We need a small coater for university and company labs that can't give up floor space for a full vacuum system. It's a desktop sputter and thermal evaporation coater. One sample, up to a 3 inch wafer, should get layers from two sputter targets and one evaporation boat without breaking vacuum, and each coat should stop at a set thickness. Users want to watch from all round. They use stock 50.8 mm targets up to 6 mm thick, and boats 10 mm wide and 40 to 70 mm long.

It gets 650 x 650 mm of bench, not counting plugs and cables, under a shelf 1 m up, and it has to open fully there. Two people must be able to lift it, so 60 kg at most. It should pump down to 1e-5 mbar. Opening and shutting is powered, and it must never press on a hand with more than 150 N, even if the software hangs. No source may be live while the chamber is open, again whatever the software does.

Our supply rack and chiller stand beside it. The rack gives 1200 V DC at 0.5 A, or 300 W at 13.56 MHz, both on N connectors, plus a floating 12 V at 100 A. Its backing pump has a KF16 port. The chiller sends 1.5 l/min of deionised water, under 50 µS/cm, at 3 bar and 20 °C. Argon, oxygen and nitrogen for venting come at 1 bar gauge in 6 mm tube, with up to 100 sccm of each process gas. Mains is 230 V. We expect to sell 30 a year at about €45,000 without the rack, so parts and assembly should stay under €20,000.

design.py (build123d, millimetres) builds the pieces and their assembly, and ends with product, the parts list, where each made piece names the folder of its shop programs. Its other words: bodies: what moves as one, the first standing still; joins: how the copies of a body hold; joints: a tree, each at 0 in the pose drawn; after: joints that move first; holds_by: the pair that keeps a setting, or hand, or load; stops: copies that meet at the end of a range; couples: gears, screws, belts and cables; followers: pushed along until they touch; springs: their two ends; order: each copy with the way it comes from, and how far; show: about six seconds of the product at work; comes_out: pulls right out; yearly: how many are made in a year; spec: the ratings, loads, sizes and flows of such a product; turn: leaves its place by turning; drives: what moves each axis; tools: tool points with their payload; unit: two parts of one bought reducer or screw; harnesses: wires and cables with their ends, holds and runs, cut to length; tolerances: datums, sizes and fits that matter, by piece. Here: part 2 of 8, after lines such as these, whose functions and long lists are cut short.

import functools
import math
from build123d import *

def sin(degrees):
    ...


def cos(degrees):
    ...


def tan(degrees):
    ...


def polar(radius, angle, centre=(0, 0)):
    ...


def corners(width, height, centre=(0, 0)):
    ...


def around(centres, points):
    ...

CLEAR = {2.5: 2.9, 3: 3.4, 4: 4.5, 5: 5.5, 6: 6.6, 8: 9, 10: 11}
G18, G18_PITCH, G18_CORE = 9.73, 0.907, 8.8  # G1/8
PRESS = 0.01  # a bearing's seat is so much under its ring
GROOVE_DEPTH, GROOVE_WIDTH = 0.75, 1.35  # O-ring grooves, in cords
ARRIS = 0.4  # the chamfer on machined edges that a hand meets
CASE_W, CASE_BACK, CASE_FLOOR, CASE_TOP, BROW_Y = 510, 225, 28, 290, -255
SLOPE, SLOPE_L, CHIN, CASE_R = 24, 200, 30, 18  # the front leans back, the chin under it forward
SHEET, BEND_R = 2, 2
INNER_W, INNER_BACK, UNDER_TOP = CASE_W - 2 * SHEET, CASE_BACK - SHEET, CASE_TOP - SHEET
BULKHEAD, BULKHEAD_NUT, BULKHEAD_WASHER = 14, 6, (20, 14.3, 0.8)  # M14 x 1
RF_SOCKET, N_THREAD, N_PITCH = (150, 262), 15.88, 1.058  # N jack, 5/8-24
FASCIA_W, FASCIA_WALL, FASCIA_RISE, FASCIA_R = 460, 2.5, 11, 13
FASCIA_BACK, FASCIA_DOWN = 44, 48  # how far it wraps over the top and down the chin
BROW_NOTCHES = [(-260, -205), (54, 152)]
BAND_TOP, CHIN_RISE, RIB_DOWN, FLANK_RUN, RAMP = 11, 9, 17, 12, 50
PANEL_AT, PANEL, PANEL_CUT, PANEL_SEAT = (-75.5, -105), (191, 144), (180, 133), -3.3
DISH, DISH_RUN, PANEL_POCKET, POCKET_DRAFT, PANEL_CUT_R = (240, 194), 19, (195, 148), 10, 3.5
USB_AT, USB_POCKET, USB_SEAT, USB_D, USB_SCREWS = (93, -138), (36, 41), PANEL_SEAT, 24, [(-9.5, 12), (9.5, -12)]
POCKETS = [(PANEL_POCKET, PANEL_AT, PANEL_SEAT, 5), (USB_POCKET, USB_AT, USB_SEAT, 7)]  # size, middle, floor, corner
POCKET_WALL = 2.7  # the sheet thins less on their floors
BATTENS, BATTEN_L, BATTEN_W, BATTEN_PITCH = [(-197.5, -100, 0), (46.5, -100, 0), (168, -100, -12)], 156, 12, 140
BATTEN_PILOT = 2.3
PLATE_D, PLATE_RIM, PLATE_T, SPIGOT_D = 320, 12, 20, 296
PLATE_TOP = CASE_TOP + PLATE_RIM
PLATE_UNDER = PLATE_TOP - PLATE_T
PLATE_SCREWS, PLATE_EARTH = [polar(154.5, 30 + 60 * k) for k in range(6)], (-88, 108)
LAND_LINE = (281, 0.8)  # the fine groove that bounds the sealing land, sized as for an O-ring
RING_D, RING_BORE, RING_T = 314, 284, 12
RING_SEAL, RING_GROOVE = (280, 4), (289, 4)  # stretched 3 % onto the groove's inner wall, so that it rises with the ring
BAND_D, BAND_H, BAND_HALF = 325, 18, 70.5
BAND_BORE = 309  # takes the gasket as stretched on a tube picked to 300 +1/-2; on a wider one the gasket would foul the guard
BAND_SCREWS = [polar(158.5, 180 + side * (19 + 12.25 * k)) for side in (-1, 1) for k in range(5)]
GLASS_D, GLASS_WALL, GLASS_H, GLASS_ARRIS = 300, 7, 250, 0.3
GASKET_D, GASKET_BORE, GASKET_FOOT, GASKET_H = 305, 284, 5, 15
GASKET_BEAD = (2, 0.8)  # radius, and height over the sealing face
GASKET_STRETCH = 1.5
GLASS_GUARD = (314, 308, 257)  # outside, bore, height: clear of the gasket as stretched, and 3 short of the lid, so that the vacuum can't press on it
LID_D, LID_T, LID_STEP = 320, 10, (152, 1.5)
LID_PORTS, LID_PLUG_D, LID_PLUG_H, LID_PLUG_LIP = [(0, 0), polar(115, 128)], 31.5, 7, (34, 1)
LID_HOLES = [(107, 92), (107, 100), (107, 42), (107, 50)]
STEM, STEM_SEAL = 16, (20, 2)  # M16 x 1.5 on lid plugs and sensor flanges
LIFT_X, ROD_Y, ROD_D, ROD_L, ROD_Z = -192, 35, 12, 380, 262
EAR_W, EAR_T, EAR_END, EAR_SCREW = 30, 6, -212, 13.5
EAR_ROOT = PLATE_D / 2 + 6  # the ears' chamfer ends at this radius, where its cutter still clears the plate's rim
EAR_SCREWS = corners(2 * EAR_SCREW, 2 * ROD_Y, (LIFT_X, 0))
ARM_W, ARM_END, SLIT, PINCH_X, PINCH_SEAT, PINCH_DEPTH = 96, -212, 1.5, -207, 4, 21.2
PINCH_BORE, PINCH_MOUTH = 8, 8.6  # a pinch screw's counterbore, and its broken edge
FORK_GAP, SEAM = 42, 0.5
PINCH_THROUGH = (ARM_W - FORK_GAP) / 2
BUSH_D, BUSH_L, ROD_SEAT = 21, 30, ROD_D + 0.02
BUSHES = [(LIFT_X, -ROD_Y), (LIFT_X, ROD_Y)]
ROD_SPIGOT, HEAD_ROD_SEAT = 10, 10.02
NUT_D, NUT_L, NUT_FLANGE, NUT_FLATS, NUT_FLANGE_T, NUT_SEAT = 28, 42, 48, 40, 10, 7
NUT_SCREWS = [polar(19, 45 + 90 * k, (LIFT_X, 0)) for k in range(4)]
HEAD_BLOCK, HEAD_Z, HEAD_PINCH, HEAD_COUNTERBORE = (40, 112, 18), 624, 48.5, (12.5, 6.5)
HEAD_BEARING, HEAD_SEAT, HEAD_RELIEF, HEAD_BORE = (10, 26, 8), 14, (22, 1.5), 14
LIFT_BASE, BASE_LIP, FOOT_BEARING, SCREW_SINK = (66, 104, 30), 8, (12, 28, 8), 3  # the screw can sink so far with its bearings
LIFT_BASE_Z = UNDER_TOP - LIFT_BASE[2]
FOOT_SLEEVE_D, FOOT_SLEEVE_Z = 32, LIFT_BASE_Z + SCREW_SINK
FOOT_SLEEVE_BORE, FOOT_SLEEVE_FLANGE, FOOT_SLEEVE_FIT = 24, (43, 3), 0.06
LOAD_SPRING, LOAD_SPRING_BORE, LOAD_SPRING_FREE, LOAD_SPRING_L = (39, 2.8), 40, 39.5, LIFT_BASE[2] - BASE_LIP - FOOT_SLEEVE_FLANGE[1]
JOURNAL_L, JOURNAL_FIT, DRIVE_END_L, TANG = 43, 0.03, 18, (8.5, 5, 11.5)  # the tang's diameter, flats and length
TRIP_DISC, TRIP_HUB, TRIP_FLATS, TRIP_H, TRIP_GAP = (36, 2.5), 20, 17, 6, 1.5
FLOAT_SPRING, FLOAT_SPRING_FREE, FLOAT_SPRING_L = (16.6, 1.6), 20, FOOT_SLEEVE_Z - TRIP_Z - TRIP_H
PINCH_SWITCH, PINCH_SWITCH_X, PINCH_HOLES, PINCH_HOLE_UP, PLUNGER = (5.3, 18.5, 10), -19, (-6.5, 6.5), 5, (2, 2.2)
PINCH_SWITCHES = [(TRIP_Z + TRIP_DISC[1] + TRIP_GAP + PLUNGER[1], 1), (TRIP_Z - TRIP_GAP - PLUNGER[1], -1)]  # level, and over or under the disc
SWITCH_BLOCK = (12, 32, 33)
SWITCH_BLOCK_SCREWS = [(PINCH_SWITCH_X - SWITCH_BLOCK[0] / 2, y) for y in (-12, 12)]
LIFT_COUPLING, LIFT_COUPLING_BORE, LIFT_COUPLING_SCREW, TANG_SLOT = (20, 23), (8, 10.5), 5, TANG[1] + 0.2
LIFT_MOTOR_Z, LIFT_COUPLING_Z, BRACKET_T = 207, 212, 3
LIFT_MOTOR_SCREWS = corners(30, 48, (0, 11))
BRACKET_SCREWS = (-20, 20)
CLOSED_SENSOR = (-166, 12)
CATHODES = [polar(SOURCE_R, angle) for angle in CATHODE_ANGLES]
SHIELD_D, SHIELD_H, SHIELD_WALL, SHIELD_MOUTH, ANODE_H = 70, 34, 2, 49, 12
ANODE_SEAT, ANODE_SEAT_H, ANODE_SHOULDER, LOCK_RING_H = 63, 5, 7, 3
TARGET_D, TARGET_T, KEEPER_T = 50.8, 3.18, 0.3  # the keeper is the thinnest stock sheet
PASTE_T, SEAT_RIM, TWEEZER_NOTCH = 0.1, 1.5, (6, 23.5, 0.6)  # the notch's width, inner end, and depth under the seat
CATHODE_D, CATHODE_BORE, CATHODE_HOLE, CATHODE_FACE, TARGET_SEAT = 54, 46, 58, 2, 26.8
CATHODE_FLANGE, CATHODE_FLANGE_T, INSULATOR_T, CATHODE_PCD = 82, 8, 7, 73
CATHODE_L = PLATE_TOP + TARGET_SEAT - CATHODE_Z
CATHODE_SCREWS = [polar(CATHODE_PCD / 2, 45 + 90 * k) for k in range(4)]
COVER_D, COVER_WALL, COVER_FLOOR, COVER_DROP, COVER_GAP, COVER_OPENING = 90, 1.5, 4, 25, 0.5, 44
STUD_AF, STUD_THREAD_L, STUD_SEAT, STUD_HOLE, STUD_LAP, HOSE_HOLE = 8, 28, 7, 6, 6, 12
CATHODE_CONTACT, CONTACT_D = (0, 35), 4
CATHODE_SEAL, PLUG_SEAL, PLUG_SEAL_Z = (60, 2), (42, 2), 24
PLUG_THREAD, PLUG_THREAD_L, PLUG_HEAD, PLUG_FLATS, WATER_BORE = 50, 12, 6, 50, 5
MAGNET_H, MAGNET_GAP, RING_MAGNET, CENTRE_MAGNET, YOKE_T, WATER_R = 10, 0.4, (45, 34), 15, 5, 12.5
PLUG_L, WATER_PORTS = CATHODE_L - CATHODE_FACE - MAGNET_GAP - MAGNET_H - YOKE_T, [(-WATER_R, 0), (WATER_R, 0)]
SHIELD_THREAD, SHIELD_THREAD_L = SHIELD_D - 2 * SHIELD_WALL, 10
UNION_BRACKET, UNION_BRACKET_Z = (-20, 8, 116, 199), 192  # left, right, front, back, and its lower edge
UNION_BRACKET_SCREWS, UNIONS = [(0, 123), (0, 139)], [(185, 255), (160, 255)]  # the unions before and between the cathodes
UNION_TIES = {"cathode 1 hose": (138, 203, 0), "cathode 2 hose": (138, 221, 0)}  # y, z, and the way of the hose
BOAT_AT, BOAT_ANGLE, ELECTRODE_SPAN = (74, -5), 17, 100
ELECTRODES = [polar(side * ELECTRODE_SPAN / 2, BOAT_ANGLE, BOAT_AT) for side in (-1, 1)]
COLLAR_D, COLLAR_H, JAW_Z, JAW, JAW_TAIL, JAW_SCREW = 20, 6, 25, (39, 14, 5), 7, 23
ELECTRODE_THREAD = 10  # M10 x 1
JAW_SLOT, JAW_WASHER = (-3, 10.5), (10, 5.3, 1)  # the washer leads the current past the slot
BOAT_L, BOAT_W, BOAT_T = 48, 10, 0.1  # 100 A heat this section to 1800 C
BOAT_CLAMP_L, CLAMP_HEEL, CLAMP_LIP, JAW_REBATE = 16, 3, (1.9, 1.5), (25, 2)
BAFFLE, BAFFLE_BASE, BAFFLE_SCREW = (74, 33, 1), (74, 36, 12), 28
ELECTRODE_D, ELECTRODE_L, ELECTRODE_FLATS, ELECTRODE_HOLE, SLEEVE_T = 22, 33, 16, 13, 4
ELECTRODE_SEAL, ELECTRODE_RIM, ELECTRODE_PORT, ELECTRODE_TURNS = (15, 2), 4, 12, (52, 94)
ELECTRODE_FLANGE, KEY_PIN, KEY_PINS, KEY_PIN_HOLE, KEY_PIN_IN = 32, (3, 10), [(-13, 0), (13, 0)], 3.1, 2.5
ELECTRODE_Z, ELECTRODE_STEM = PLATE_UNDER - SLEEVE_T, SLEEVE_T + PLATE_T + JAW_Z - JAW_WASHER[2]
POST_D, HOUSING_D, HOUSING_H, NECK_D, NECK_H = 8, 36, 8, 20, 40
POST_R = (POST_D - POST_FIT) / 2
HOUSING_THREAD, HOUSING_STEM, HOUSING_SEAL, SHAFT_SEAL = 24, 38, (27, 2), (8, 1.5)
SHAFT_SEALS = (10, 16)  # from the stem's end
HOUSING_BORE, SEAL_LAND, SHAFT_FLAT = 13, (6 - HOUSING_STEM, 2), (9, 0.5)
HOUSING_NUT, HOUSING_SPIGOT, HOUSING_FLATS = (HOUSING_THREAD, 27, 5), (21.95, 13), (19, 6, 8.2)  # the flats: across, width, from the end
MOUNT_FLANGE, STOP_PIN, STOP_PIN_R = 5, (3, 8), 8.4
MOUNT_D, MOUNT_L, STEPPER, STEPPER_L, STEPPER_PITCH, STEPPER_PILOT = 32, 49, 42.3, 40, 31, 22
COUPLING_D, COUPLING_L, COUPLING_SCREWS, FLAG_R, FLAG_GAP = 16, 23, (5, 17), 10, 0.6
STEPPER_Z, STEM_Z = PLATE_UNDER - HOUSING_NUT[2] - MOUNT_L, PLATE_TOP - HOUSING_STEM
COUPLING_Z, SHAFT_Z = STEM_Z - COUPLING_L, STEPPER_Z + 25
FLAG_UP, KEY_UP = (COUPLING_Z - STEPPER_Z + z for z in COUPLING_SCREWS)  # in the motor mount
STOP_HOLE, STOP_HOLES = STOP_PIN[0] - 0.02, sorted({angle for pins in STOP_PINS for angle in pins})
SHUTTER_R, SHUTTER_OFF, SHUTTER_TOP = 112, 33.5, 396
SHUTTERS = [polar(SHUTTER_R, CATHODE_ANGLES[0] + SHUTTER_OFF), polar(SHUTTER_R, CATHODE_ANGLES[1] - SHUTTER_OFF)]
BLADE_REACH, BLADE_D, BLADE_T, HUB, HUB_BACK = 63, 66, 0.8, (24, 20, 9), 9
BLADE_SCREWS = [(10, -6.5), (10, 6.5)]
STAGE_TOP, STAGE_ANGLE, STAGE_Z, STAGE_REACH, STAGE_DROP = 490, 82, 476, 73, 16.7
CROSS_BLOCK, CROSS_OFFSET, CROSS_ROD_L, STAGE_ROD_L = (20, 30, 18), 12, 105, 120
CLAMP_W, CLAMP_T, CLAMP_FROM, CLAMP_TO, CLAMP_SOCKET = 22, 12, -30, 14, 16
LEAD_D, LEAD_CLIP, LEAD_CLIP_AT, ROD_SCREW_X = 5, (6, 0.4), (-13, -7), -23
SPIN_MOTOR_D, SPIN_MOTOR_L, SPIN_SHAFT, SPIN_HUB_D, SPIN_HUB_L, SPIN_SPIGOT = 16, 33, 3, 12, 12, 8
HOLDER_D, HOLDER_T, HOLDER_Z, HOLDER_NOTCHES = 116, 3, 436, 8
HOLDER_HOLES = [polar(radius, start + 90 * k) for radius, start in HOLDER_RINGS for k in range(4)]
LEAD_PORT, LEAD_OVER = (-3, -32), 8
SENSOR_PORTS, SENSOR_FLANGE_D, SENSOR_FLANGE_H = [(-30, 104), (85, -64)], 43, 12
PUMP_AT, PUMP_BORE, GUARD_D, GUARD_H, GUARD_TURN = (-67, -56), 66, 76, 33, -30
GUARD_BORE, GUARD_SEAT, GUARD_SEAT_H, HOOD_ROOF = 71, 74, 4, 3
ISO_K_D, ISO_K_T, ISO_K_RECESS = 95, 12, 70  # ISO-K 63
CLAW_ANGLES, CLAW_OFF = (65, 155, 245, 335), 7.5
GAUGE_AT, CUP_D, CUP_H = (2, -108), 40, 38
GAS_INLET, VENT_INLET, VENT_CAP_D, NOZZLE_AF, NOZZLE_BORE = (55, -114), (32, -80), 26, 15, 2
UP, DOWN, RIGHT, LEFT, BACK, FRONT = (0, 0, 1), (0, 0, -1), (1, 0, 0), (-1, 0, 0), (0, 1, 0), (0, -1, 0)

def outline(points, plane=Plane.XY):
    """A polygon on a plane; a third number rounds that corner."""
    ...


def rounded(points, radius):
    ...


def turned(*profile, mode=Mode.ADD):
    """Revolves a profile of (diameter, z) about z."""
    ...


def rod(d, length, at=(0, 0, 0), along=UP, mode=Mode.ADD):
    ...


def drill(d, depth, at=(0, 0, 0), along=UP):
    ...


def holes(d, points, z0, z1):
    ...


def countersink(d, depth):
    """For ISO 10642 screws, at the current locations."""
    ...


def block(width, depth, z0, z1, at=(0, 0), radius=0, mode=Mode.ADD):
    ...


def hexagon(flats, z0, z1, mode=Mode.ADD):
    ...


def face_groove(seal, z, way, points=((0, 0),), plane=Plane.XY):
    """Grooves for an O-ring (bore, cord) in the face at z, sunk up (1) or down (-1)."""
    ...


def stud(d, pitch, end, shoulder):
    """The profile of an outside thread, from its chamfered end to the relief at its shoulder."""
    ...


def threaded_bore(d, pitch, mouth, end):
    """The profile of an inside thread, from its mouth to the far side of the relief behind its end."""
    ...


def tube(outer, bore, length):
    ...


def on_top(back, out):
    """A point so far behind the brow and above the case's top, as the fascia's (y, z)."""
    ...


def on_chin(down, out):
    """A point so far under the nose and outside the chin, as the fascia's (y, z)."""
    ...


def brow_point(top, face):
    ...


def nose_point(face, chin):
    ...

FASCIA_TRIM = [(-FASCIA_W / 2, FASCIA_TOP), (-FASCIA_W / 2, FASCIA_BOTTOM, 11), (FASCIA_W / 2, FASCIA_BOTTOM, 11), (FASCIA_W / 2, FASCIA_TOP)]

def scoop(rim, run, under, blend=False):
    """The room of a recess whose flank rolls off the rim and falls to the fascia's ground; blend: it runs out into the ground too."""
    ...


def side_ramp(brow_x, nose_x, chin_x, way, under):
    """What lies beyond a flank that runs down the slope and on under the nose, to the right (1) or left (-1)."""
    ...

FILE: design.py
def fascia_form(under):
    """The body that the fascia's face bounds, or the face that lies so far under it."""
    ground, rise, chin, band = (h - under for h in (FASCIA_WALL, FASCIA_RISE, CHIN_RISE, BAND_TOP))
    half, radius, hidden = FASCIA_W / 2 + 10, FASCIA_R - under, ground - 0.5
    nose = (*nose_point(rise, chin), radius)
    top_section = Plane((0, *on_top(FASCIA_BACK, 0)), RIGHT, (0, *on_top(-1, 0)))
    chin_section = Plane((0, *on_chin(8, 0)), RIGHT, (0, -cos(SLOPE + CHIN), -sin(SLOPE + CHIN)))
    with BuildPart() as crown:  # the slanting band runs on over the brow
        section = [on_top(34 - under / 4, -14), on_top(34 - under / 4, hidden), (*on_top(16 - under / 4, band), radius + 9),
                   (*brow_point(band, rise), radius + 9), (-30, rise)]
        extrude(outline(section, Plane.YZ), half)
        flanks = [(132 + under / 3, hidden - 14), (168 + under / 3, band + 2), (half, band + 2), (half, hidden - 14)]
        extrude(outline(flanks, top_section), 80, mode=Mode.INTERSECT)
    with BuildPart() as heel:  # and down the chin
        section = [on_chin(6, -6), on_chin(6, chin), (*on_chin(FASCIA_DOWN - 14, chin), 10), on_chin(FASCIA_DOWN - 3, hidden), on_chin(FASCIA_DOWN - 3, -6)]
        extrude(outline(section, Plane.YZ), half)
        extrude(outline([(100, hidden - 2), (122, chin + 2), (half, chin + 2), (half, hidden - 2)], chin_section), 50, mode=Mode.INTERSECT)
    with BuildPart() as relief:
        section = [on_top(20, -8), on_top(20, hidden), (*brow_point(hidden, rise), radius), nose,
                   (*on_chin(RIB_DOWN, chin), 10), on_chin(RIB_DOWN + 11, hidden), on_chin(RIB_DOWN + 11, -8)]
        extrude(outline(section, Plane.YZ), half, both=True)
        add([crown.part, heel.part])
        add(scoop(rounded(corners(*DISH, PANEL_AT), 28), DISH_RUN, under, True), mode=Mode.SUBTRACT)
        add(scoop([(-300, 80, 22), (-300, -188, 22), (-201, -188, 17), (-201, 80, 22)], FLANK_RUN, under), mode=Mode.SUBTRACT)
        add(scoop([(50, 80, 22), (50, -188, 17), (121, -188, 30), (176, 80, 22)], FLANK_RUN, under), mode=Mode.SUBTRACT)
        for left, right in BROW_NOTCHES:  # both scoops open out over the brow
            notch = [(left - under / 3, hidden + 0.5), (left + 12 - under / 3, hidden - 8), (right - 12 + under / 3, hidden - 8), (right + under / 3, hidden + 0.5)]
            extrude(outline(notch, top_section), 80, mode=Mode.SUBTRACT)
        shoulder = [(209 - under / 2, band + 2), (236 - under / 2, hidden - 14), (half + 1, hidden - 14), (half + 1, band + 2)]
        extrude(outline(shoulder, top_section), 80, mode=Mode.SUBTRACT)
        for room in side_ramp(215, 170, 182, 1, under) + side_ramp(-218, -219, -218, -1, under):
            add(room, mode=Mode.SUBTRACT)
    with BuildPart() as form:
        section = [on_top(70, ground), (*brow_point(ground, ground), CASE_R + ground), (*nose_point(ground, ground), CASE_R + ground), on_chin(80, ground)]
        extrude(outline(section, Plane.YZ), half + 5, both=True)
        add(relief.part)
        for (width, height), centre, seat, corner in POCKETS:
            grow = under * tan(45 - POCKET_DRAFT / 2)
            floor = outline(rounded(corners(width + 2 * grow, height + 2 * grow, centre), corner + grow), Plane.XY.offset(seat - under * POCKET_WALL / FASCIA_WALL))
            extrude(floor, FASCIA_WALL - seat + 1, taper=-POCKET_DRAFT, mode=Mode.SUBTRACT)
            if ground:
                rim, foot = (form.edges(Select.LAST).filter_by(lambda e: abs(e.center().Z - z) < 1e-3) for z in (ground, seat))
                fillet(rim, ground)
                fillet(foot, 1)
    return form.part


def make_fascia():
    """Formed over fascia_form(FASCIA_WALL) and trimmed square to the slope."""
    with BuildPart() as fascia:
        add(fascia_form(0))
        extrude(outline(FASCIA_TRIM), 50, both=True, mode=Mode.INTERSECT)
        add(fascia_form(FASCIA_WALL), mode=Mode.SUBTRACT)
        block(*PANEL_CUT, -10, 0, PANEL_AT, PANEL_CUT_R, Mode.SUBTRACT)
        holes(USB_D, [USB_AT], -10, 0)
        holes(CLEAR[2.5], [(USB_AT[0] + x, USB_AT[1] + y) for x, y in USB_SCREWS], -10, 0)
    return fascia.part


def make_fascia_batten():
    """Cemented into a ridge of the fascia; screws from inside the case draw it on"""
    half, height = BATTEN_W / 2, FASCIA_RISE - FASCIA_WALL
    with BuildPart() as batten:
        section = [(-half, 0), (half, 0), (half, height - 3), (1.2, height), (-1.2, height), (-half, height - 3)]
        extrude(outline(section, Plane.XZ), BATTEN_L / 2, both=True)
        holes(BATTEN_PILOT, [(0, -BATTEN_PITCH / 2), (0, BATTEN_PITCH / 2)], 0, height)
    return batten.part


# ---------------------------------------------------------------- base plate and chamber
CLAW_BOLTS = [polar(ISO_K_D / 2 + CLAW_OFF, angle, PUMP_AT) for angle in CLAW_ANGLES]
BAFFLE_BASE_SCREWS = [polar(side * 15, BOAT_ANGLE, BOAT_AT) for side in (-1, 1)]
KEY_PIN_SEATS = [polar(x, turn, centre) for centre, turn in zip(ELECTRODES, ELECTRODE_TURNS) for x, _ in KEY_PINS]
TOP_SEALS = [(HOUSING_SEAL, [(0, 0), *SHUTTERS]), (STEM_SEAL, SENSOR_PORTS)]
UNDER_SEALS = [(HOUSING_SEAL, [GAUGE_AT]), (CATHODE_SEAL, CATHODES), (ELECTRODE_SEAL, ELECTRODES)]


def plate_plan():
    with BuildSketch(mode=Mode.PRIVATE) as plan:
        Circle(PLATE_D / 2)
        with Locations((EAR_END, -ROD_Y), (EAR_END, ROD_Y)):
            RectangleRounded(90, EAR_W, 7, align=(Align.MIN, Align.CENTER))
        fillet(plan.vertices().filter_by_position(Axis.X, -PLATE_D / 2, 0), 10)
    return plan.sketch


def make_base_plate():
    """Top face on z = 0; the spigot drops through the case's top, and two ears take the lift's rods."""
    with BuildPart() as plate:
        extrude(Pos(0, 0, -PLATE_RIM) * plate_plan(), EAR_T)
        chamfer(plate.faces().sort_by(Axis.Z)[-1].edges(), ARRIS)
        with BuildSketch(Plane.XY.offset(-PLATE_RIM)):
            add(plate_plan())
            Circle(EAR_ROOT, mode=Mode.INTERSECT)
        extrude(amount=EAR_T)
        turned((0, 0), (PLATE_D - 1, 0), (PLATE_D, -0.5), (PLATE_D, -PLATE_RIM), (SPIGOT_D, -PLATE_RIM), (SPIGOT_D, -PLATE_T), (0, -PLATE_T))
        ports = [(PUMP_BORE, [PUMP_AT]), (CATHODE_HOLE, CATHODES), (HOUSING_THREAD + 0.25, [(0, 0), *SHUTTERS, GAUGE_AT]),
                 (STEM + 0.25, SENSOR_PORTS), (ELECTRODE_HOLE, ELECTRODES), (G18, [GAS_INLET, VENT_INLET, LEAD_PORT]),
                 (ROD_D + 0.2, [(LIFT_X, -ROD_Y), (LIFT_X, ROD_Y)]), (CLEAR[5], EAR_SCREWS)]
        for d, points in ports:
            holes(d, points, -PLATE_T, 0)
        holes(ANODE_SEAT, CATHODES, -ANODE_SEAT_H, 0)
        holes(GUARD_SEAT, [PUMP_AT], -GUARD_SEAT_H, 0)  # seat of the pump guard
        holes(ISO_K_RECESS, [PUMP_AT], -PLATE_T, 4.5 - PLATE_T)  # ISO-K 63 centring recess
        holes(8, CLAW_BOLTS, -PLATE_T, 14.5 - PLATE_T)
        holes(4, [*around(CATHODES, CATHODE_SCREWS), PLATE_EARTH, *UNION_BRACKET_SCREWS], -PLATE_T, 10 - PLATE_T)
        holes(4, PLATE_SCREWS, -PLATE_RIM, 7.5 - PLATE_RIM)
        holes(4, BAFFLE_BASE_SCREWS, -10, 0)
        holes(KEY_PIN_HOLE, KEY_PIN_SEATS, -PLATE_T, 4 - PLATE_T)
        for seals, z, way in ((TOP_SEALS, 0, -1), (UNDER_SEALS, -PLATE_T, 1)):
            for seal, points in seals:
                face_groove(seal, z, way, points)
        face_groove(LAND_LINE, 0, -1)
    return plate.part


NUT_POCKET, NUT_ROOM = (rounded(corners(*size, (LIFT_X - 10, 0)), 6) for size in ((NUT_FLATS + 21, NUT_FLANGE + 0.5), (62, FORK_GAP)))
NUT_NECK = rounded(corners(13, 2 * ROD_Y, (LIFT_X, 0)), 6)  # opens the pocket into both bores


def carriage_plan(whole):
    """The band round the left of the glass with its arm to the rods; whole: with the full ring."""
    with BuildSketch() as plan:
        Circle(BAND_D / 2)
        Polygon((0, 0), polar(PLATE_D, 180 - BAND_HALF), (-PLATE_D, 0), polar(PLATE_D, 180 + BAND_HALF), align=None, mode=Mode.INTERSECT)
        with Locations((ARM_END, 0)):
            Rectangle(70, ARM_W, align=(Align.MIN, Align.CENTER))
        fillet(plan.vertices().filter_by_position(Axis.X, -BAND_D / 2, -RING_BORE / 2), 12)
        if whole:
            Circle(RING_D / 2)
            fillet([v for v in plan.vertices() if v.X < 0 and abs(math.hypot(v.X, v.Y) - RING_D / 2) < 0.1], 3.5)
        Circle((RING_BORE if whole else BAND_BORE) / 2, mode=Mode.SUBTRACT)
    return plan.sketch


def band_plan():
    """Forked round the ball nut, with its square corners broken."""
    with BuildSketch() as plan:
        add(carriage_plan(False))
        add(outline(NUT_ROOM), mode=Mode.SUBTRACT)
        by_x = plan.vertices().sort_by(Axis.X)
        chamfer([*by_x[:4], *by_x[-4:]], ARRIS)
    return plan.sketch


def bush_clamps(height, thread):
    """Two slit bores for the guide bushes, each with a pinch screw."""
    holes(BUSH_D, BUSHES, 0, height)
    for side in (-1, 1):
        block(LIFT_X - ARM_END, SLIT, 0, height, ((LIFT_X + ARM_END) / 2, side * ROD_Y), mode=Mode.SUBTRACT)
        mouth = (PINCH_X, side * ARM_W / 2, height / 2)
        with Locations(Plane(mouth, z_dir=(0, side, 0))):
            CounterSinkHole(PINCH_BORE / 2, PINCH_MOUTH / 2, PINCH_SEAT, counter_sink_angle=90)
        for d, depth in ((CLEAR[4], ARM_W / 2 - ROD_Y), (4, thread)):
            drill(d, depth, mouth, (0, -side, 0))


def make_lift_ring():
    """Carries the glass, and seals on the base plate by an O-ring in its underside."""
    with BuildPart() as ring:
        extrude(carriage_plan(True), RING_T)
        chamfer(ring.faces().sort_by(Axis.Z)[-1].outer_wire().edges(), SEAM)
        face_groove(RING_GROOVE, 0, 1)
        bush_clamps(RING_T, PINCH_DEPTH)
        for pocket in (NUT_POCKET, NUT_NECK):
            extrude(outline(pocket), NUT_SEAT, mode=Mode.SUBTRACT)
        holes(NUT_D + 0.5, [(LIFT_X, 0)], 0, RING_T)
        holes(CLEAR[5], NUT_SCREWS, 0, RING_T)
        holes(3, BAND_SCREWS, 0, RING_T)
    return ring.part


def make_lift_band():
    with BuildPart() as band:
        extrude(band_plan(), BAND_H)
        chamfer(band.faces().sort_by(Axis.Z)[0].edges(), SEAM)
        holes(BUSH_D, BUSHES, 0, BAND_H)
        chamfer(band.faces().sort_by(Axis.Z)[-1].edges(), ARRIS)  # leads the bushes in too
        bush_clamps(BAND_H, PINCH_THROUGH)
        holes(CLEAR[3], BAND_SCREWS, 0, BAND_H)
    return band.part


def make_glass():
    with BuildPart() as glass:
        add(tube(GLASS_D, GLASS_D - 2 * GLASS_WALL, GLASS_H))
        chamfer(glass.edges().filter_by(GeomType.CIRCLE), GLASS_ARRIS)
    return glass.part


def make_glass_guard():
    """Keeps splinters in if the glass breaks. It stands on the lift ring, and is notched for the band and the heads of its screws"""
    outer, bore, height = GLASS_GUARD
    half = BAND_HALF + 0.5
    with BuildPart() as guard:
        add(tube(outer, bore, height))
        notch = [(0, 0), polar(PLATE_D, 180 - half), (-PLATE_D, 0), polar(PLATE_D, 180 + half)]
        extrude(outline(notch), BAND_H + 0.5, mode=Mode.SUBTRACT)
        for place in BAND_SCREWS:
            drill(9, LID_D / 2, (0, 0, BAND_H), (*place, 0))
    return guard.part


def make_gasket():
    """L-section, stretched over a rim of the glass. Its bead seals first under the chamber's weight, and the vacuum presses it flat."""
    grip, (radius, rise) = GLASS_D - GASKET_STRETCH, GASKET_BEAD
    with BuildPart() as gasket:
        turned((GASKET_BORE, 0), (GASKET_D, 0), (GASKET_D, GASKET_H, 1), (grip, GASKET_H), (grip, GASKET_FOOT), (GASKET_BORE, GASKET_FOOT))
        with Locations((0, 0, radius - rise)):
            Torus((GLASS_D - GLASS_WALL) / 2, radius)
    return gasket.part


def make_lid():
    edge, depth = LID_STEP
    with BuildPart() as lid:
        rod(LID_D, LID_T)
        chamfer(lid.edges().filter_by(GeomType.CIRCLE), 1)
        block(LID_D, 20, LID_T - depth, LID_T, (0, -edge - 10), mode=Mode.SUBTRACT)
        step = lid.edges(Select.LAST)
        chamfer([step.filter_by(Axis.X).sort_by(Axis.Z)[-1], step.sort_by(Axis.Y)[0]], ARRIS)
        holes(STEM + 0.25, LID_PORTS, 0, LID_T)
        holes(3, LID_HOLES, LID_T - 5, LID_T)
        face_groove(STEM_SEAL, LID_T, -1, LID_PORTS)
    return lid.part


def make_lid_plug():
    lip, lip_t = LID_PLUG_LIP
    with BuildPart() as plug:
        turned((0, -20), (STEM - 2, -20), (STEM, -19), (STEM, 0), (lip, 0), (lip, lip_t - ARRIS), (lip - 2 * ARRIS, lip_t),
               (LID_PLUG_D, lip_t), (LID_PLUG_D, LID_PLUG_H, 2), (0, LID_PLUG_H))
        drill(8, 0.5, (0, 0, LID_PLUG_H), DOWN)
    return plug.part


# ---------------------------------------------------------------- lift
def make_guide_rod():
    """Stands on the floor of its seat in the lift base; its shoulder sets the head block's height, and so the screw's float."""
    with BuildPart() as bar:
        rod(ROD_D, HEAD_Z - ROD_Z)  # ready-chromed shafting, 12 h6 over its chrome: the ball bushes leave no room for a further coat
        rod(ROD_SPIGOT, ROD_L)
        rims = bar.edges().filter_by(GeomType.CIRCLE).sort_by(Axis.Z)
        chamfer([rims[0], rims[-1]], 0.8)
    return bar.part


def make_head_block():
    width, length, height = HEAD_BLOCK
    with BuildPart() as head:
        block(width, length, 0, height, radius=1)
        with Locations((0, -ROD_Y, height), (0, ROD_Y, height)):
            CounterSinkHole(HEAD_ROD_SEAT / 2, ROD_D / 2, counter_sink_angle=90)
        for d, depth in ((HEAD_BEARING[1] - PRESS, HEAD_SEAT), (HEAD_RELIEF[0], HEAD_SEAT + HEAD_RELIEF[1]), (HEAD_BORE, height)):  # for a 6000 bearing
            drill(d, depth)
        for side in (-1, 1):
            block(SLIT, length / 2 - ROD_Y, 0, height, (0, side * (length / 2 + ROD_Y) / 2), mode=Mode.SUBTRACT)
            for d, depth in (HEAD_COUNTERBORE, (CLEAR[6], width / 2), (6, width)):
                drill(d, depth, (-width / 2, side * HEAD_PINCH, height / 2), RIGHT)
    return head.part


def make_lift_base():
    """Under the case's top: holds the rods, and guides the bearing sleeve, whose flange moves between the sheet and a step"""
    width, length, height = LIFT_BASE
    flange, step = FOOT_SLEEVE_FLANGE[0], height - FOOT_SLEEVE_FLANGE[1] - SCREW_SINK
    with BuildPart() as base:
        block(width, length, 0, height)
        turned((0, 0), (FOOT_SLEEVE_D, 0), (FOOT_SLEEVE_D, BASE_LIP), (LOAD_SPRING_BORE, BASE_LIP), (LOAD_SPRING_BORE, step), (flange, step), (flange, height),
               (0, height), mode=Mode.SUBTRACT)
        holes(ROD_SEAT, [(0, -ROD_Y), (0, ROD_Y)], ROD_Z - LIFT_BASE_Z, height)
        holes(5, corners(2 * EAR_SCREW, 2 * ROD_Y), height - 14, height)
        holes(4, SWITCH_BLOCK_SCREWS, 0, 9)
        holes(8, [(CLOSED_SENSOR[0] - LIFT_X, CLOSED_SENSOR[1])], 0, height)  # M8 x 1
        for side, y in zip((-1, 1), BRACKET_SCREWS):
            drill(6, length / 2 - ROD_Y, (0, side * length / 2, height / 2), (0, -side, 0))
            drill(5, 12, (-width / 2, y, 10), RIGHT)
    return base.part


def make_bearing_sleeve():
    """Holds the screw's two 6001 bearings, and stands on the load spring; its nose lies flush in the case's top."""
    length, top = CASE_TOP - FOOT_SLEEVE_Z, UNDER_TOP - FOOT_SLEEVE_Z
    body, flange, under = FOOT_SLEEVE_D - FOOT_SLEEVE_FIT, FOOT_SLEEVE_FLANGE[0] - FOOT_SLEEVE_FIT, top - FOOT_SLEEVE_FLANGE[1]
    seat, width = FOOT_BEARING[1] - PRESS, FOOT_BEARING[2]
    with BuildPart() as sleeve:
        turned((seat, 0), (body, 0), (body, under), (flange, under), (flange, top), (body, top), (body, length), (seat, length),
               (seat, top - width), (FOOT_SLEEVE_BORE, top - width), (FOOT_SLEEVE_BORE, width), (seat, width))
    return sleeve.part


def make_load_spring():
    """Bears the screw and the chamber, 86 N, with 135 N; it gives 150 N where the lower pinch switch opens: all that the motor can lift with"""
    outer, wire = LOAD_SPRING
    return tube(outer, outer - 2 * wire, LOAD_SPRING_L)

def make_float_spring():
    """Holds the screw down on its bearing with 26 N, and with 41 N where the upper pinch switch opens: all that the motor can add to the chamber's weight"""
    outer, wire = FLOAT_SPRING
    return tube(outer, outer - 2 * wire, FLOAT_SPRING_L)


def make_trip_collar():
    """Screwed against the end of the screw's journal, M10 x 1: it seats the spring, and its disc works a pinch switch when the screw rises or sinks"""
    d, thickness = TRIP_DISC
    with BuildPart() as collar:
        turned((10, 0), (d, 0), (d, thickness), (TRIP_HUB, thickness), (TRIP_HUB, TRIP_H), (10, TRIP_H))
        for side in (-1, 1):  # spanner flats
            block(4, TRIP_HUB, thickness, TRIP_H, (side * (TRIP_FLATS / 2 + 2), 0), mode=Mode.SUBTRACT)
    return collar.part


def make_lift_coupling():
    """On the motor's shaft; the screw's tang slides in its slot"""
    d, length = LIFT_COUPLING
    with BuildPart() as coupling:
        rod(d, length)
        drill(*LIFT_COUPLING_BORE)
        block(d, TANG_SLOT, length - TANG[2], length, mode=Mode.SUBTRACT)
        drill(4, d, (0, 0, LIFT_COUPLING_SCREW), RIGHT)
    return coupling.part


def make_switch_block():
    """Hangs both pinch switches under the lift base"""
    width, length, height = SWITCH_BLOCK
    with BuildPart() as holder:
        block(width, length, -height, 0, (PINCH_SWITCH_X - width / 2, 0))
        holes(CLEAR[4], SWITCH_BLOCK_SCREWS, -height, 0)
        for z, side in PINCH_SWITCHES:
            for y in PINCH_HOLES:
                drill(3, width, (PINCH_SWITCH_X, y, z + side * PINCH_HOLE_UP - LIFT_BASE_Z), LEFT)
    return holder.part


def make_lift_bracket():
    """Hangs the lift motor under the screw"""
    wall, top, t = -LIFT_BASE[0] / 2, LIFT_BASE_Z + 22 - LIFT_MOTOR_Z, BRACKET_T
    with BuildPart() as bracket:
        section = [(24, 0), (wall - t, 0, 2 * t), (wall - t, top), (wall, top), (wall, t, t), (24, t)]
        extrude(outline(section, Plane.XZ.offset(30)), -74)
        holes(14, [(0, 0)], 0, t)
        holes(CLEAR[4], LIFT_MOTOR_SCREWS, 0, t)
        for y in BRACKET_SCREWS:
            drill(CLEAR[5], t, (wall, y, top - 12), LEFT)
    return bracket.part


# ---------------------------------------------------------------- magnetron cathodes
def tweezer_notch(side):
    """Through the seat's rim, and under the keeper's edge"""
    width, inner, _ = TWEEZER_NOTCH
    return outline(rounded(corners(width, 8, (0, side * (inner + 4))), 2))


def make_cathode_body():
    """A closed copper cup, so that no seal lies between water and vacuum; gun seat for a 50.8 target"""
    with BuildPart() as body:
        mouth = threaded_bore(PLUG_THREAD, 1.5, 0, PLUG_THREAD_L)
        lead_in = mouth[-1][1]
        turned(*mouth, (CATHODE_BORE + 2, lead_in), (CATHODE_BORE, lead_in + 3), (CATHODE_BORE, CATHODE_L - CATHODE_FACE), (0, CATHODE_L - CATHODE_FACE),
               (0, CATHODE_L), (TARGET_D + 0.4, CATHODE_L), (TARGET_D + 0.4, CATHODE_L + SEAT_RIM), (CATHODE_D, CATHODE_L + SEAT_RIM),
               (CATHODE_D, CATHODE_FLANGE_T), (CATHODE_FLANGE, CATHODE_FLANGE_T), (CATHODE_FLANGE, 0))
        holes(STUD_HOLE, CATHODE_SCREWS, 0, CATHODE_FLANGE_T)
        holes(CONTACT_D, [CATHODE_CONTACT], 0, CATHODE_FLANGE_T)  # for a 4 mm lamella plug
        for side in (-1, 1):
            extrude(Pos(0, 0, CATHODE_L + SEAT_RIM) * tweezer_notch(side), -SEAT_RIM - TWEEZER_NOTCH[2], mode=Mode.SUBTRACT)
    return body.part


def make_cathode_insulator():
    """Parts the cathode from the base plate by 7 mm of creepage"""
    top = INSULATOR_T + PLATE_T - ANODE_SEAT_H - 1
    with BuildPart() as insulator:
        turned((CATHODE_D + 0.1, 0), (CATHODE_FLANGE, 0), (CATHODE_FLANGE, INSULATOR_T), (CATHODE_HOLE - 0.1, INSULATOR_T),
               (CATHODE_HOLE - 0.1, top), (CATHODE_D + 0.1, top))
        face_groove(CATHODE_SEAL, 0, 1)
        holes(STUD_HOLE, CATHODE_SCREWS, 0, INSULATOR_T)
    return insulator.part


def make_water_plug():
    """Shuts the cup, holds the magnets just clear of its face, and leads water in and out of the ring between them"""
    body, cord = CATHODE_BORE - 0.1, PLUG_SEAL[1]
    root, width = CATHODE_BORE - 2 * GROOVE_DEPTH * cord, GROOVE_WIDTH * cord
    low, high = PLUG_SEAL_Z - width / 2, PLUG_SEAL_Z + width / 2
    with BuildPart() as plug:
        turned((0, -PLUG_HEAD), (0, PLUG_L), (body - 2, PLUG_L), (body, PLUG_L - 2), (body, high), (root, high), (root, low), (body, low),
               (body, PLUG_THREAD_L), *stud(PLUG_THREAD, 1.5, PLUG_THREAD_L, 0), (CATHODE_D, 0), (CATHODE_D, -PLUG_HEAD))
        for side in (-1, 1):  # spanner flats
            block(4, CATHODE_D, -PLUG_HEAD, -1, (side * (PLUG_FLATS / 2 + 2), 0), mode=Mode.SUBTRACT)
        holes(WATER_BORE, WATER_PORTS, -PLUG_HEAD, PLUG_L)
        holes(G18_CORE, WATER_PORTS, -PLUG_HEAD, 5)
        holes(G18, WATER_PORTS, -PLUG_HEAD, 3)
        drill(4, 10, (0, 0, PLUG_L), DOWN)
    return plug.part


def make_yoke():
    """Closes the flux path behind the two magnets and centres the inner one"""
    with BuildPart() as yoke:
        turned((CLEAR[4], 0), (RING_MAGNET[0], 0), (RING_MAGNET[0], YOKE_T), (CENTRE_MAGNET + 3, YOKE_T), (CENTRE_MAGNET + 3, YOKE_T + 1),
               (CENTRE_MAGNET + 0.2, YOKE_T + 1), (CENTRE_MAGNET + 0.2, YOKE_T), (8.96, YOKE_T), (CLEAR[4], YOKE_T - 2.23))
        holes(WATER_BORE, WATER_PORTS, 0, YOKE_T)
    return yoke.part


def make_cathode_stud():
    """Clamps the cathode's flange to the base plate, and carries the cover"""
    height = COVER_DROP - STUD_SEAT
    with BuildPart() as part:
        turned((0, -STUD_THREAD_L), (3, -STUD_THREAD_L), (4, 0.5 - STUD_THREAD_L), (4, 0), (STUD_AF - 0.2, 0), (STUD_AF + 1.8, 1), (STUD_AF + 1.8, height - 1),
               (STUD_AF - 0.2, height), (0, height))
        hexagon(STUD_AF, -STUD_THREAD_L, height, Mode.INTERSECT)
        drill(4, 8, (0, 0, height), DOWN)
    return part.part


def make_cathode_cover():
    """An earthed can round all that is live under the plate; the current comes in by its N jack and returns through the studs"""
    bottom, rim = -COVER_DROP - COVER_FLOOR, CATHODE_FLANGE_T + INSULATOR_T - COVER_GAP
    with BuildPart() as cover:
        turned((COVER_OPENING, bottom), (COVER_D - 1, bottom), (COVER_D, bottom + 0.5), (COVER_D, rim), (COVER_D - 2 * COVER_WALL, rim),
               (COVER_D - 2 * COVER_WALL, -COVER_DROP), (COVER_OPENING, -COVER_DROP))
        holes(CLEAR[4], CATHODE_SCREWS, bottom, -COVER_DROP)
        holes(N_THREAD, [CATHODE_CONTACT], bottom, -COVER_DROP)
    return cover.part


def make_hose_bush():
    """Shuts the cover's floor (z = 0) round the two hoses, and turns in it to where the water plug has come tight.

    Its holes are wider than the fittings, so it can't touch their release collars, which are seen and worked from below.
    The fittings are of plastic, so the live plug lies over 20 mm behind its face
    """
    spigot, recess = COVER_OPENING - 0.2, COVER_OPENING - 6
    with BuildPart() as bush:
        turned((0, -COVER_FLOOR), (spigot, -COVER_FLOOR), (spigot, 0), (COVER_OPENING + 5, 0), (COVER_OPENING + 5, 2), (recess, 2), (recess, -COVER_FLOOR / 2), (0, -COVER_FLOOR / 2))
        holes(HOSE_HOLE, WATER_PORTS, -COVER_FLOOR, 0)
    return bush.part


ON_UNION_TIES = {name: Location(Plane((UNION_BRACKET[0] + SHEET, y, z), BACK, RIGHT)) * Rot(0, 0, turn) for name, (y, z, turn) in UNION_TIES.items()}


def make_union_bracket():
    """Screwed bare under the base plate: its two unions earth the cooling water before and between the cathodes"""
    left, right, front, back = UNION_BRACKET
    under, inside = PLATE_UNDER - SHEET, left + SHEET
    with BuildPart() as bracket:
        section = [(right, PLATE_UNDER), (left, PLATE_UNDER, BEND_R + SHEET), (left, UNION_BRACKET_Z), (inside, UNION_BRACKET_Z), (inside, under, BEND_R), (right, under)]
        extrude(outline(section, Plane.XZ.offset(-back)), back - front)
        holes(CLEAR[4], UNION_BRACKET_SCREWS, under, PLATE_UNDER)
        for place in UNIONS:
            drill(BULKHEAD + 0.5, SHEET, (left, *place), RIGHT)
        tie_slots(ON_UNION_TIES.values())
    return bracket.part


def make_target_keeper():
    """Bonded under the target with silver epoxy, for the magnets to hold. It lies in thermal paste, which passes 480 W at 8 K"""
    return tube(TARGET_D, 0, KEEPER_T)


def make_anode_ring():
    """Pressed into the base plate; the shield screws onto its M66 x 1 thread, to suit the target's thickness."""
    seat, top = ANODE_SEAT + 0.06, ANODE_H + SHIELD_THREAD_L
    with BuildPart() as ring:
        turned((CATHODE_D + 3, top), *stud(SHIELD_THREAD, 1, top, ANODE_SHOULDER), (SHIELD_D - 1, ANODE_SHOULDER), (SHIELD_D, ANODE_SHOULDER - 0.5), (SHIELD_D, 0),
               (seat, 0), (seat, 1.3 - ANODE_SEAT_H), (ANODE_SEAT - 0.6, 0.5 - ANODE_SEAT_H), (CATHODE_D + 3, 0.5 - ANODE_SEAT_H))
    return ring.part


def make_shield_lock_ring():
    """Jams the shield at its height: 2 lower than drawn for a 0.1 target, 3 higher for one of 6"""
    return tube(SHIELD_D, SHIELD_THREAD, LOCK_RING_H)


def make_anode_shield():
    height = SHIELD_H - ANODE_H
    with BuildPart() as shield:
        turned(*threaded_bore(SHIELD_THREAD, 1, 0, SHIELD_THREAD_L)[:3], (SHIELD_THREAD + 0.3, height - SHIELD_WALL), (SHIELD_MOUTH, height - SHIELD_WALL),
               (SHIELD_MOUTH, height - 0.5), (SHIELD_MOUTH + 1, height), (SHIELD_D - 1, height), (SHIELD_D, height - 0.5), (SHIELD_D, 0.5), (SHIELD_D - 1, 0))
    return shield.part


# ---------------------------------------------------------------- evaporator
def make_electrode():
    """Of half-hard bar, the shoulder on z = 0: a threaded stem into the chamber, and a water-cooled foot with an M6 cable stud hole under the plate."""
    with BuildPart() as electrode:
        turned((0, -ELECTRODE_L), (ELECTRODE_D, -ELECTRODE_L), (ELECTRODE_D, -ELECTRODE_RIM), (ELECTRODE_FLANGE, -ELECTRODE_RIM), (ELECTRODE_FLANGE, 0),
               (ELECTRODE_THREAD, 0), (ELECTRODE_THREAD, ELECTRODE_STEM - 0.3), (ELECTRODE_THREAD - 0.6, ELECTRODE_STEM), (0, ELECTRODE_STEM))
        for side in (-1, 1):  # sealing faces of the two G1/8 elbows
            block(4, ELECTRODE_D, -ELECTRODE_L, -ELECTRODE_RIM, (side * (ELECTRODE_FLATS / 2 + 2), 0), mode=Mode.SUBTRACT)
        drill(G18, ELECTRODE_FLATS, (-ELECTRODE_FLATS / 2, 0, -ELECTRODE_PORT), RIGHT)
        holes(KEY_PIN_HOLE, KEY_PINS, -KEY_PIN_IN, 0)  # two ceramic pins key it to the plate
        drill(6, 10, (0, 0, -ELECTRODE_L))
        drill(5, 10, (0, 0, ELECTRODE_STEM), DOWN)
    return electrode.part


def make_electrode_sleeve():
    """Insulates the second electrode in the plate"""
    bore = ELECTRODE_THREAD + 0.1
    with BuildPart() as sleeve:
        turned((bore, 0), (ELECTRODE_FLANGE, 0), (ELECTRODE_FLANGE, SLEEVE_T), (ELECTRODE_HOLE - 0.1, SLEEVE_T),
               (ELECTRODE_HOLE - 0.1, SLEEVE_T + PLATE_T - 1), (bore, SLEEVE_T + PLATE_T - 1))
        holes(KEY_PIN_HOLE, KEY_PINS, 0, SLEEVE_T)
        face_groove(ELECTRODE_SEAL, 0, 1)
    return sleeve.part


def make_earthing_sleeve():
    """The same in metal: it earths the first electrode, so that the cathodes' leakage through the water can't charge the boat's open terminals"""
    return make_electrode_sleeve()


def make_electrode_collar():
    """Under the electrode's nut: 20 MPa at 3 N m, which PEEK bears without creep."""
    return tube(COLLAR_D, ELECTRODE_THREAD + 0.1, COLLAR_H)


def jaw_slot():
    """Suits boats from 40 to 70 long"""
    with BuildSketch(mode=Mode.PRIVATE) as slot:
        SlotCenterPoint((sum(JAW_SLOT) / 2, 0), (JAW_SLOT[1], 0), CLEAR[5])
    return slot.sketch


def jaw_rebate(side):
    """For a lip of the clamp"""
    return outline(rounded(corners(JAW_REBATE[0], 6, (JAW_SCREW + 2, side * (BOAT_W / 2 + 3))), 2))


def make_boat_jaw():
    length, width, height = JAW
    back, half = -JAW_TAIL, width / 2
    with BuildPart() as jaw:
        extrude(outline([(back, 3 - half), (back + 3, -half), (back + length, -half), (back + length, half), (back + 3, half), (back, half - 3)]), height)
        extrude(jaw_slot(), height, mode=Mode.SUBTRACT)
        holes(4, [(JAW_SCREW, 0)], 0, height)
        for side in (-1, 1):
            extrude(Pos(0, 0, height) * jaw_rebate(side), -JAW_REBATE[1], mode=Mode.SUBTRACT)
    return jaw.part


def make_boat_clamp():
    """Stands on its heel, so that the screw presses its toe on the boat; two lips keep both in line."""
    (width, height), half, (lip, drop) = JAW[1:], BOAT_CLAMP_L / 2, CLAMP_LIP
    with BuildPart() as clamp:
        section = [(-half, 0), (CLAMP_HEEL - half, 0), (CLAMP_HEEL - half, BOAT_T), (half, BOAT_T), (half, height), (-half, height)]
        extrude(outline(section, Plane.XZ), width / 2, both=True)
        for side in (-1, 1):
            block(BOAT_CLAMP_L, lip, -drop, BOAT_T, (0, side * (width - lip) / 2))
        with Locations((0, 0, height)):
            countersink(4, height)
    return clamp.part


def make_baffle_base():
    length, width, height = BAFFLE_BASE
    with BuildPart() as base:
        block(length, width, 0, height)
        with Locations((-15, 0, height), (15, 0, height)):
            CounterBoreHole(CLEAR[4] / 2, 4, 7)
        for x, y in corners(2 * BAFFLE_SCREW, width):
            drill(3, 8, (x, y, height / 2 + 1), (0, -y, 0))
    return base.part


def make_baffle():
    length, height, thickness = BAFFLE
    with BuildPart() as baffle:
        block(length, height, 0, thickness, (0, height / 2 + 1), 2)
        holes(CLEAR[3], [(side * BAFFLE_SCREW, BAFFLE_BASE[2] / 2 + 1) for side in (-1, 1)], 0, thickness)
    return baffle.part


# ---------------------------------------------------------------- rotary feedthroughs and shutters
def feedthrough_housing(height):
    """Flange's underside on z = 0; a 688 bearing at each end, and two O-rings on the shaft between them, all with PFPE vacuum grease."""
    neck = [(NECK_D, HOUSING_H), (NECK_D, height)] if height > HOUSING_H else []
    root, width, seat = POST_D + 2 * 0.8 * SHAFT_SEAL[1] - 0.05, 2, 16 - PRESS
    (flats, flat_w, flat_up), spigot, start = HOUSING_FLATS, HOUSING_SPIGOT[0], HOUSING_SPIGOT[1] - HOUSING_STEM
    with BuildPart() as housing:
        turned((seat, -HOUSING_STEM), (spigot, -HOUSING_STEM), (spigot, start), (HOUSING_THREAD, start + 1), (HOUSING_THREAD, 0), (HOUSING_D, 0),
               (HOUSING_D, HOUSING_H - 1), (HOUSING_D - 2, HOUSING_H), *neck, (seat, height), (seat, height - 5), (HOUSING_BORE, height - 5),
               (HOUSING_BORE, SEAL_LAND[1]), (POST_D + 0.2, SEAL_LAND[1]), (POST_D + 0.2, SEAL_LAND[0]), (HOUSING_BORE, SEAL_LAND[0]),
               (HOUSING_BORE, 5 - HOUSING_STEM), (seat, 5 - HOUSING_STEM))
        for z in SHAFT_SEALS:
            drill(root, width, (0, 0, z - HOUSING_STEM - width / 2))
        with Locations((0, 0, flat_up - HOUSING_STEM)), GridLocations(flats + 4, 1, 2, 1):  # for a spanner, then for the motor mount's set screw
            Box(4, spigot, flat_w, mode=Mode.SUBTRACT)
    return housing.part


def make_stage_housing():
    return feedthrough_housing(NECK_H)


def make_shutter_housing():
    return feedthrough_housing(HOUSING_H)


def plain_post(length):
    with BuildPart() as post:
        rod(2 * POST_R, length)
        chamfer(post.edges().filter_by(GeomType.CIRCLE), 0.5)
    return post.part


def drive_shaft(top, housing_height):
    with BuildPart() as shaft:
        add(plain_post(top - SHAFT_Z))
        clip = PLATE_TOP + housing_height - SHAFT_Z
        turned((7, clip), (POST_D, clip), (POST_D, clip + 0.95), (7, clip + 0.95), mode=Mode.SUBTRACT)  # DIN 6799 groove
        block(2, POST_D, 0, SHAFT_FLAT[0], (SHAFT_FLAT[1] - POST_D / 2 - 1, 0), mode=Mode.SUBTRACT)  # flat for the coupling's set screw
    return shaft.part


def make_stage_post():
    return drive_shaft(STAGE_TOP, NECK_H)


def make_shutter_shaft():
    return drive_shaft(SHUTTER_TOP, HOUSING_H)


def make_motor_mount():
    """Slides onto a feedthrough's spigot with its NEMA 17 motor, and comes off without opening a seal"""
    with BuildPart() as mount:
        turned((STEPPER_PILOT + 0.05, MOUNT_L), (STEPPER_PILOT + 0.05, 0), (54, 0), (54, MOUNT_FLANGE), (MOUNT_D, MOUNT_FLANGE), (MOUNT_D, MOUNT_L))
        block(STEPPER, STEPPER, 0, MOUNT_L, mode=Mode.INTERSECT)
        holes(CLEAR[3], corners(STEPPER_PITCH, STEPPER_PITCH), 0, MOUNT_FLANGE)
        drill(8, MOUNT_D, (0, 0, FLAG_UP), RIGHT)  # M8 x 1 for the home sensor
        drill(5, MOUNT_D, (0, 0, KEY_UP), LEFT)  # for the hexagon key
        drill(5, MOUNT_D, (0, 0, STEM_Z + HOUSING_FLATS[2] - STEPPER_Z), RIGHT)
        for angle in STOP_HOLES:  # pins in the flag's way end the stage's swing, and keep a shutter off the glass
            drill(STOP_HOLE, MOUNT_D, (0, 0, FLAG_UP), (*polar(1, angle), 0))
    return mount.part


def make_shaft_coupling():
    """Its nose bears on the lower bearing's inner ring; the lower set screw stands proud as the home flag"""
    with BuildPart() as coupling:
        turned((5, 0), (COUPLING_D, 0), (COUPLING_D, COUPLING_L - 1), (10.5, COUPLING_L - 1), (10.5, COUPLING_L),
               (POST_D, COUPLING_L), (POST_D, COUPLING_L / 2), (5, COUPLING_L / 2))
        for z, side in zip(COUPLING_SCREWS, (RIGHT, LEFT)):
            drill(4, COUPLING_D, (0, 0, z), side)
    return coupling.part


def make_shutter_hub():
    length, width, height = HUB
    with BuildPart() as hub:
        block(length, width, 0, height, (length / 2 - HUB_BACK, 0))
        holes(POST_D, [(0, 0)], 0, height)
        holes(3, BLADE_SCREWS, 0, height)
        drill(4, width, (0, 0, height / 2), FRONT)
    return hub.part


def make_shutter_blade():
    root, half = POST_D / 2 + 1.5, HUB[1] / 2
    reach = math.hypot(BLADE_REACH - root, half)
    flare = math.degrees(math.asin(BLADE_D / 2 / reach) - math.asin(half / reach))
    x, y = polar(BLADE_D / 2, 90 + flare, (BLADE_REACH, 0))
    with BuildPart() as blade:
        with BuildSketch():
            with BuildLine():
                Polyline((x, y), (root, half), (root, -half), (x, -y))
                ThreePointArc((x, -y), (BLADE_REACH + BLADE_D / 2, 0), (x, y))
            make_face()
        extrude(amount=BLADE_T)
        holes(CLEAR[3], BLADE_SCREWS, 0, BLADE_T)
    return blade.part


# ---------------------------------------------------------------- sample stage
def make_cross_block():
    """Holds a level rod (along x) beside an upright post (on z), each by a set screw."""
    width, length, height = CROSS_BLOCK
    with BuildPart() as cross:
        block(width, length, -height / 2, height / 2, (0, CROSS_OFFSET / 2))
        holes(POST_D, [(0, 0)], -height / 2, height / 2)
        drill(POST_D, width, (-width / 2, CROSS_OFFSET, 0), RIGHT)
        drill(5, width, (0, 0, 0), LEFT)
        holes(5, [(0, CROSS_OFFSET)], -height / 2, height / 2)
    return cross.part


def make_cross_rod():
    return plain_post(CROSS_ROD_L)


def make_stage_rod():
    return plain_post(STAGE_ROD_L)


def make_motor_clamp():
    """Holds the spin motor, on z, at the end of the stage's rod."""
    with BuildPart() as clamp:
        block(CLAMP_TO - CLAMP_FROM, CLAMP_W, -CLAMP_T / 2, CLAMP_T / 2, ((CLAMP_TO + CLAMP_FROM) / 2, 0))
        holes(SPIN_MOTOR_D, [(0, 0)], -CLAMP_T / 2, CLAMP_T / 2)
        drill(POST_D, -CLAMP_FROM, (CLAMP_FROM, 0, 0), RIGHT)  # through to the motor's bore, so that it traps no air
        drill(4, CLAMP_TO, (0, 0, 0), RIGHT)
        drill(4, CLAMP_W, (ROD_SCREW_X, 0, 0), FRONT)
        holes(3, [LEAD_CLIP_AT], -CLAMP_T / 2, CLAMP_T / 2)
        drill(CLEAR[3], 7, (*LEAD_CLIP_AT, CLAMP_T / 2), DOWN)  # for the screw's plain shank
    return clamp.part


def make_holder_hub():
    with BuildPart() as hub:
        rod(SPIN_HUB_D, SPIN_HUB_L)
        rod(SPIN_SPIGOT - 0.04, HOLDER_T, along=DOWN)  # welded into the holder
        drill(SPIN_SHAFT, SPIN_HUB_L + HOLDER_T, (0, 0, SPIN_HUB_L), DOWN)
        drill(3, SPIN_HUB_D, (0, 0, SPIN_HUB_L - 4), LEFT)
    return hub.part


def make_sample_holder():
    with BuildPart() as holder:
        rod(HOLDER_D, HOLDER_T)
        holes(12, [polar(HOLDER_D / 2 + 3, 360 * (k + 0.2) / HOLDER_NOTCHES) for k in range(HOLDER_NOTCHES)], 0, HOLDER_T)
        holes(SPIN_SPIGOT, [(0, 0)], 0, HOLDER_T)
        holes(3, HOLDER_HOLES, 0, HOLDER_T)  # M3 for sample clips
    return holder.part
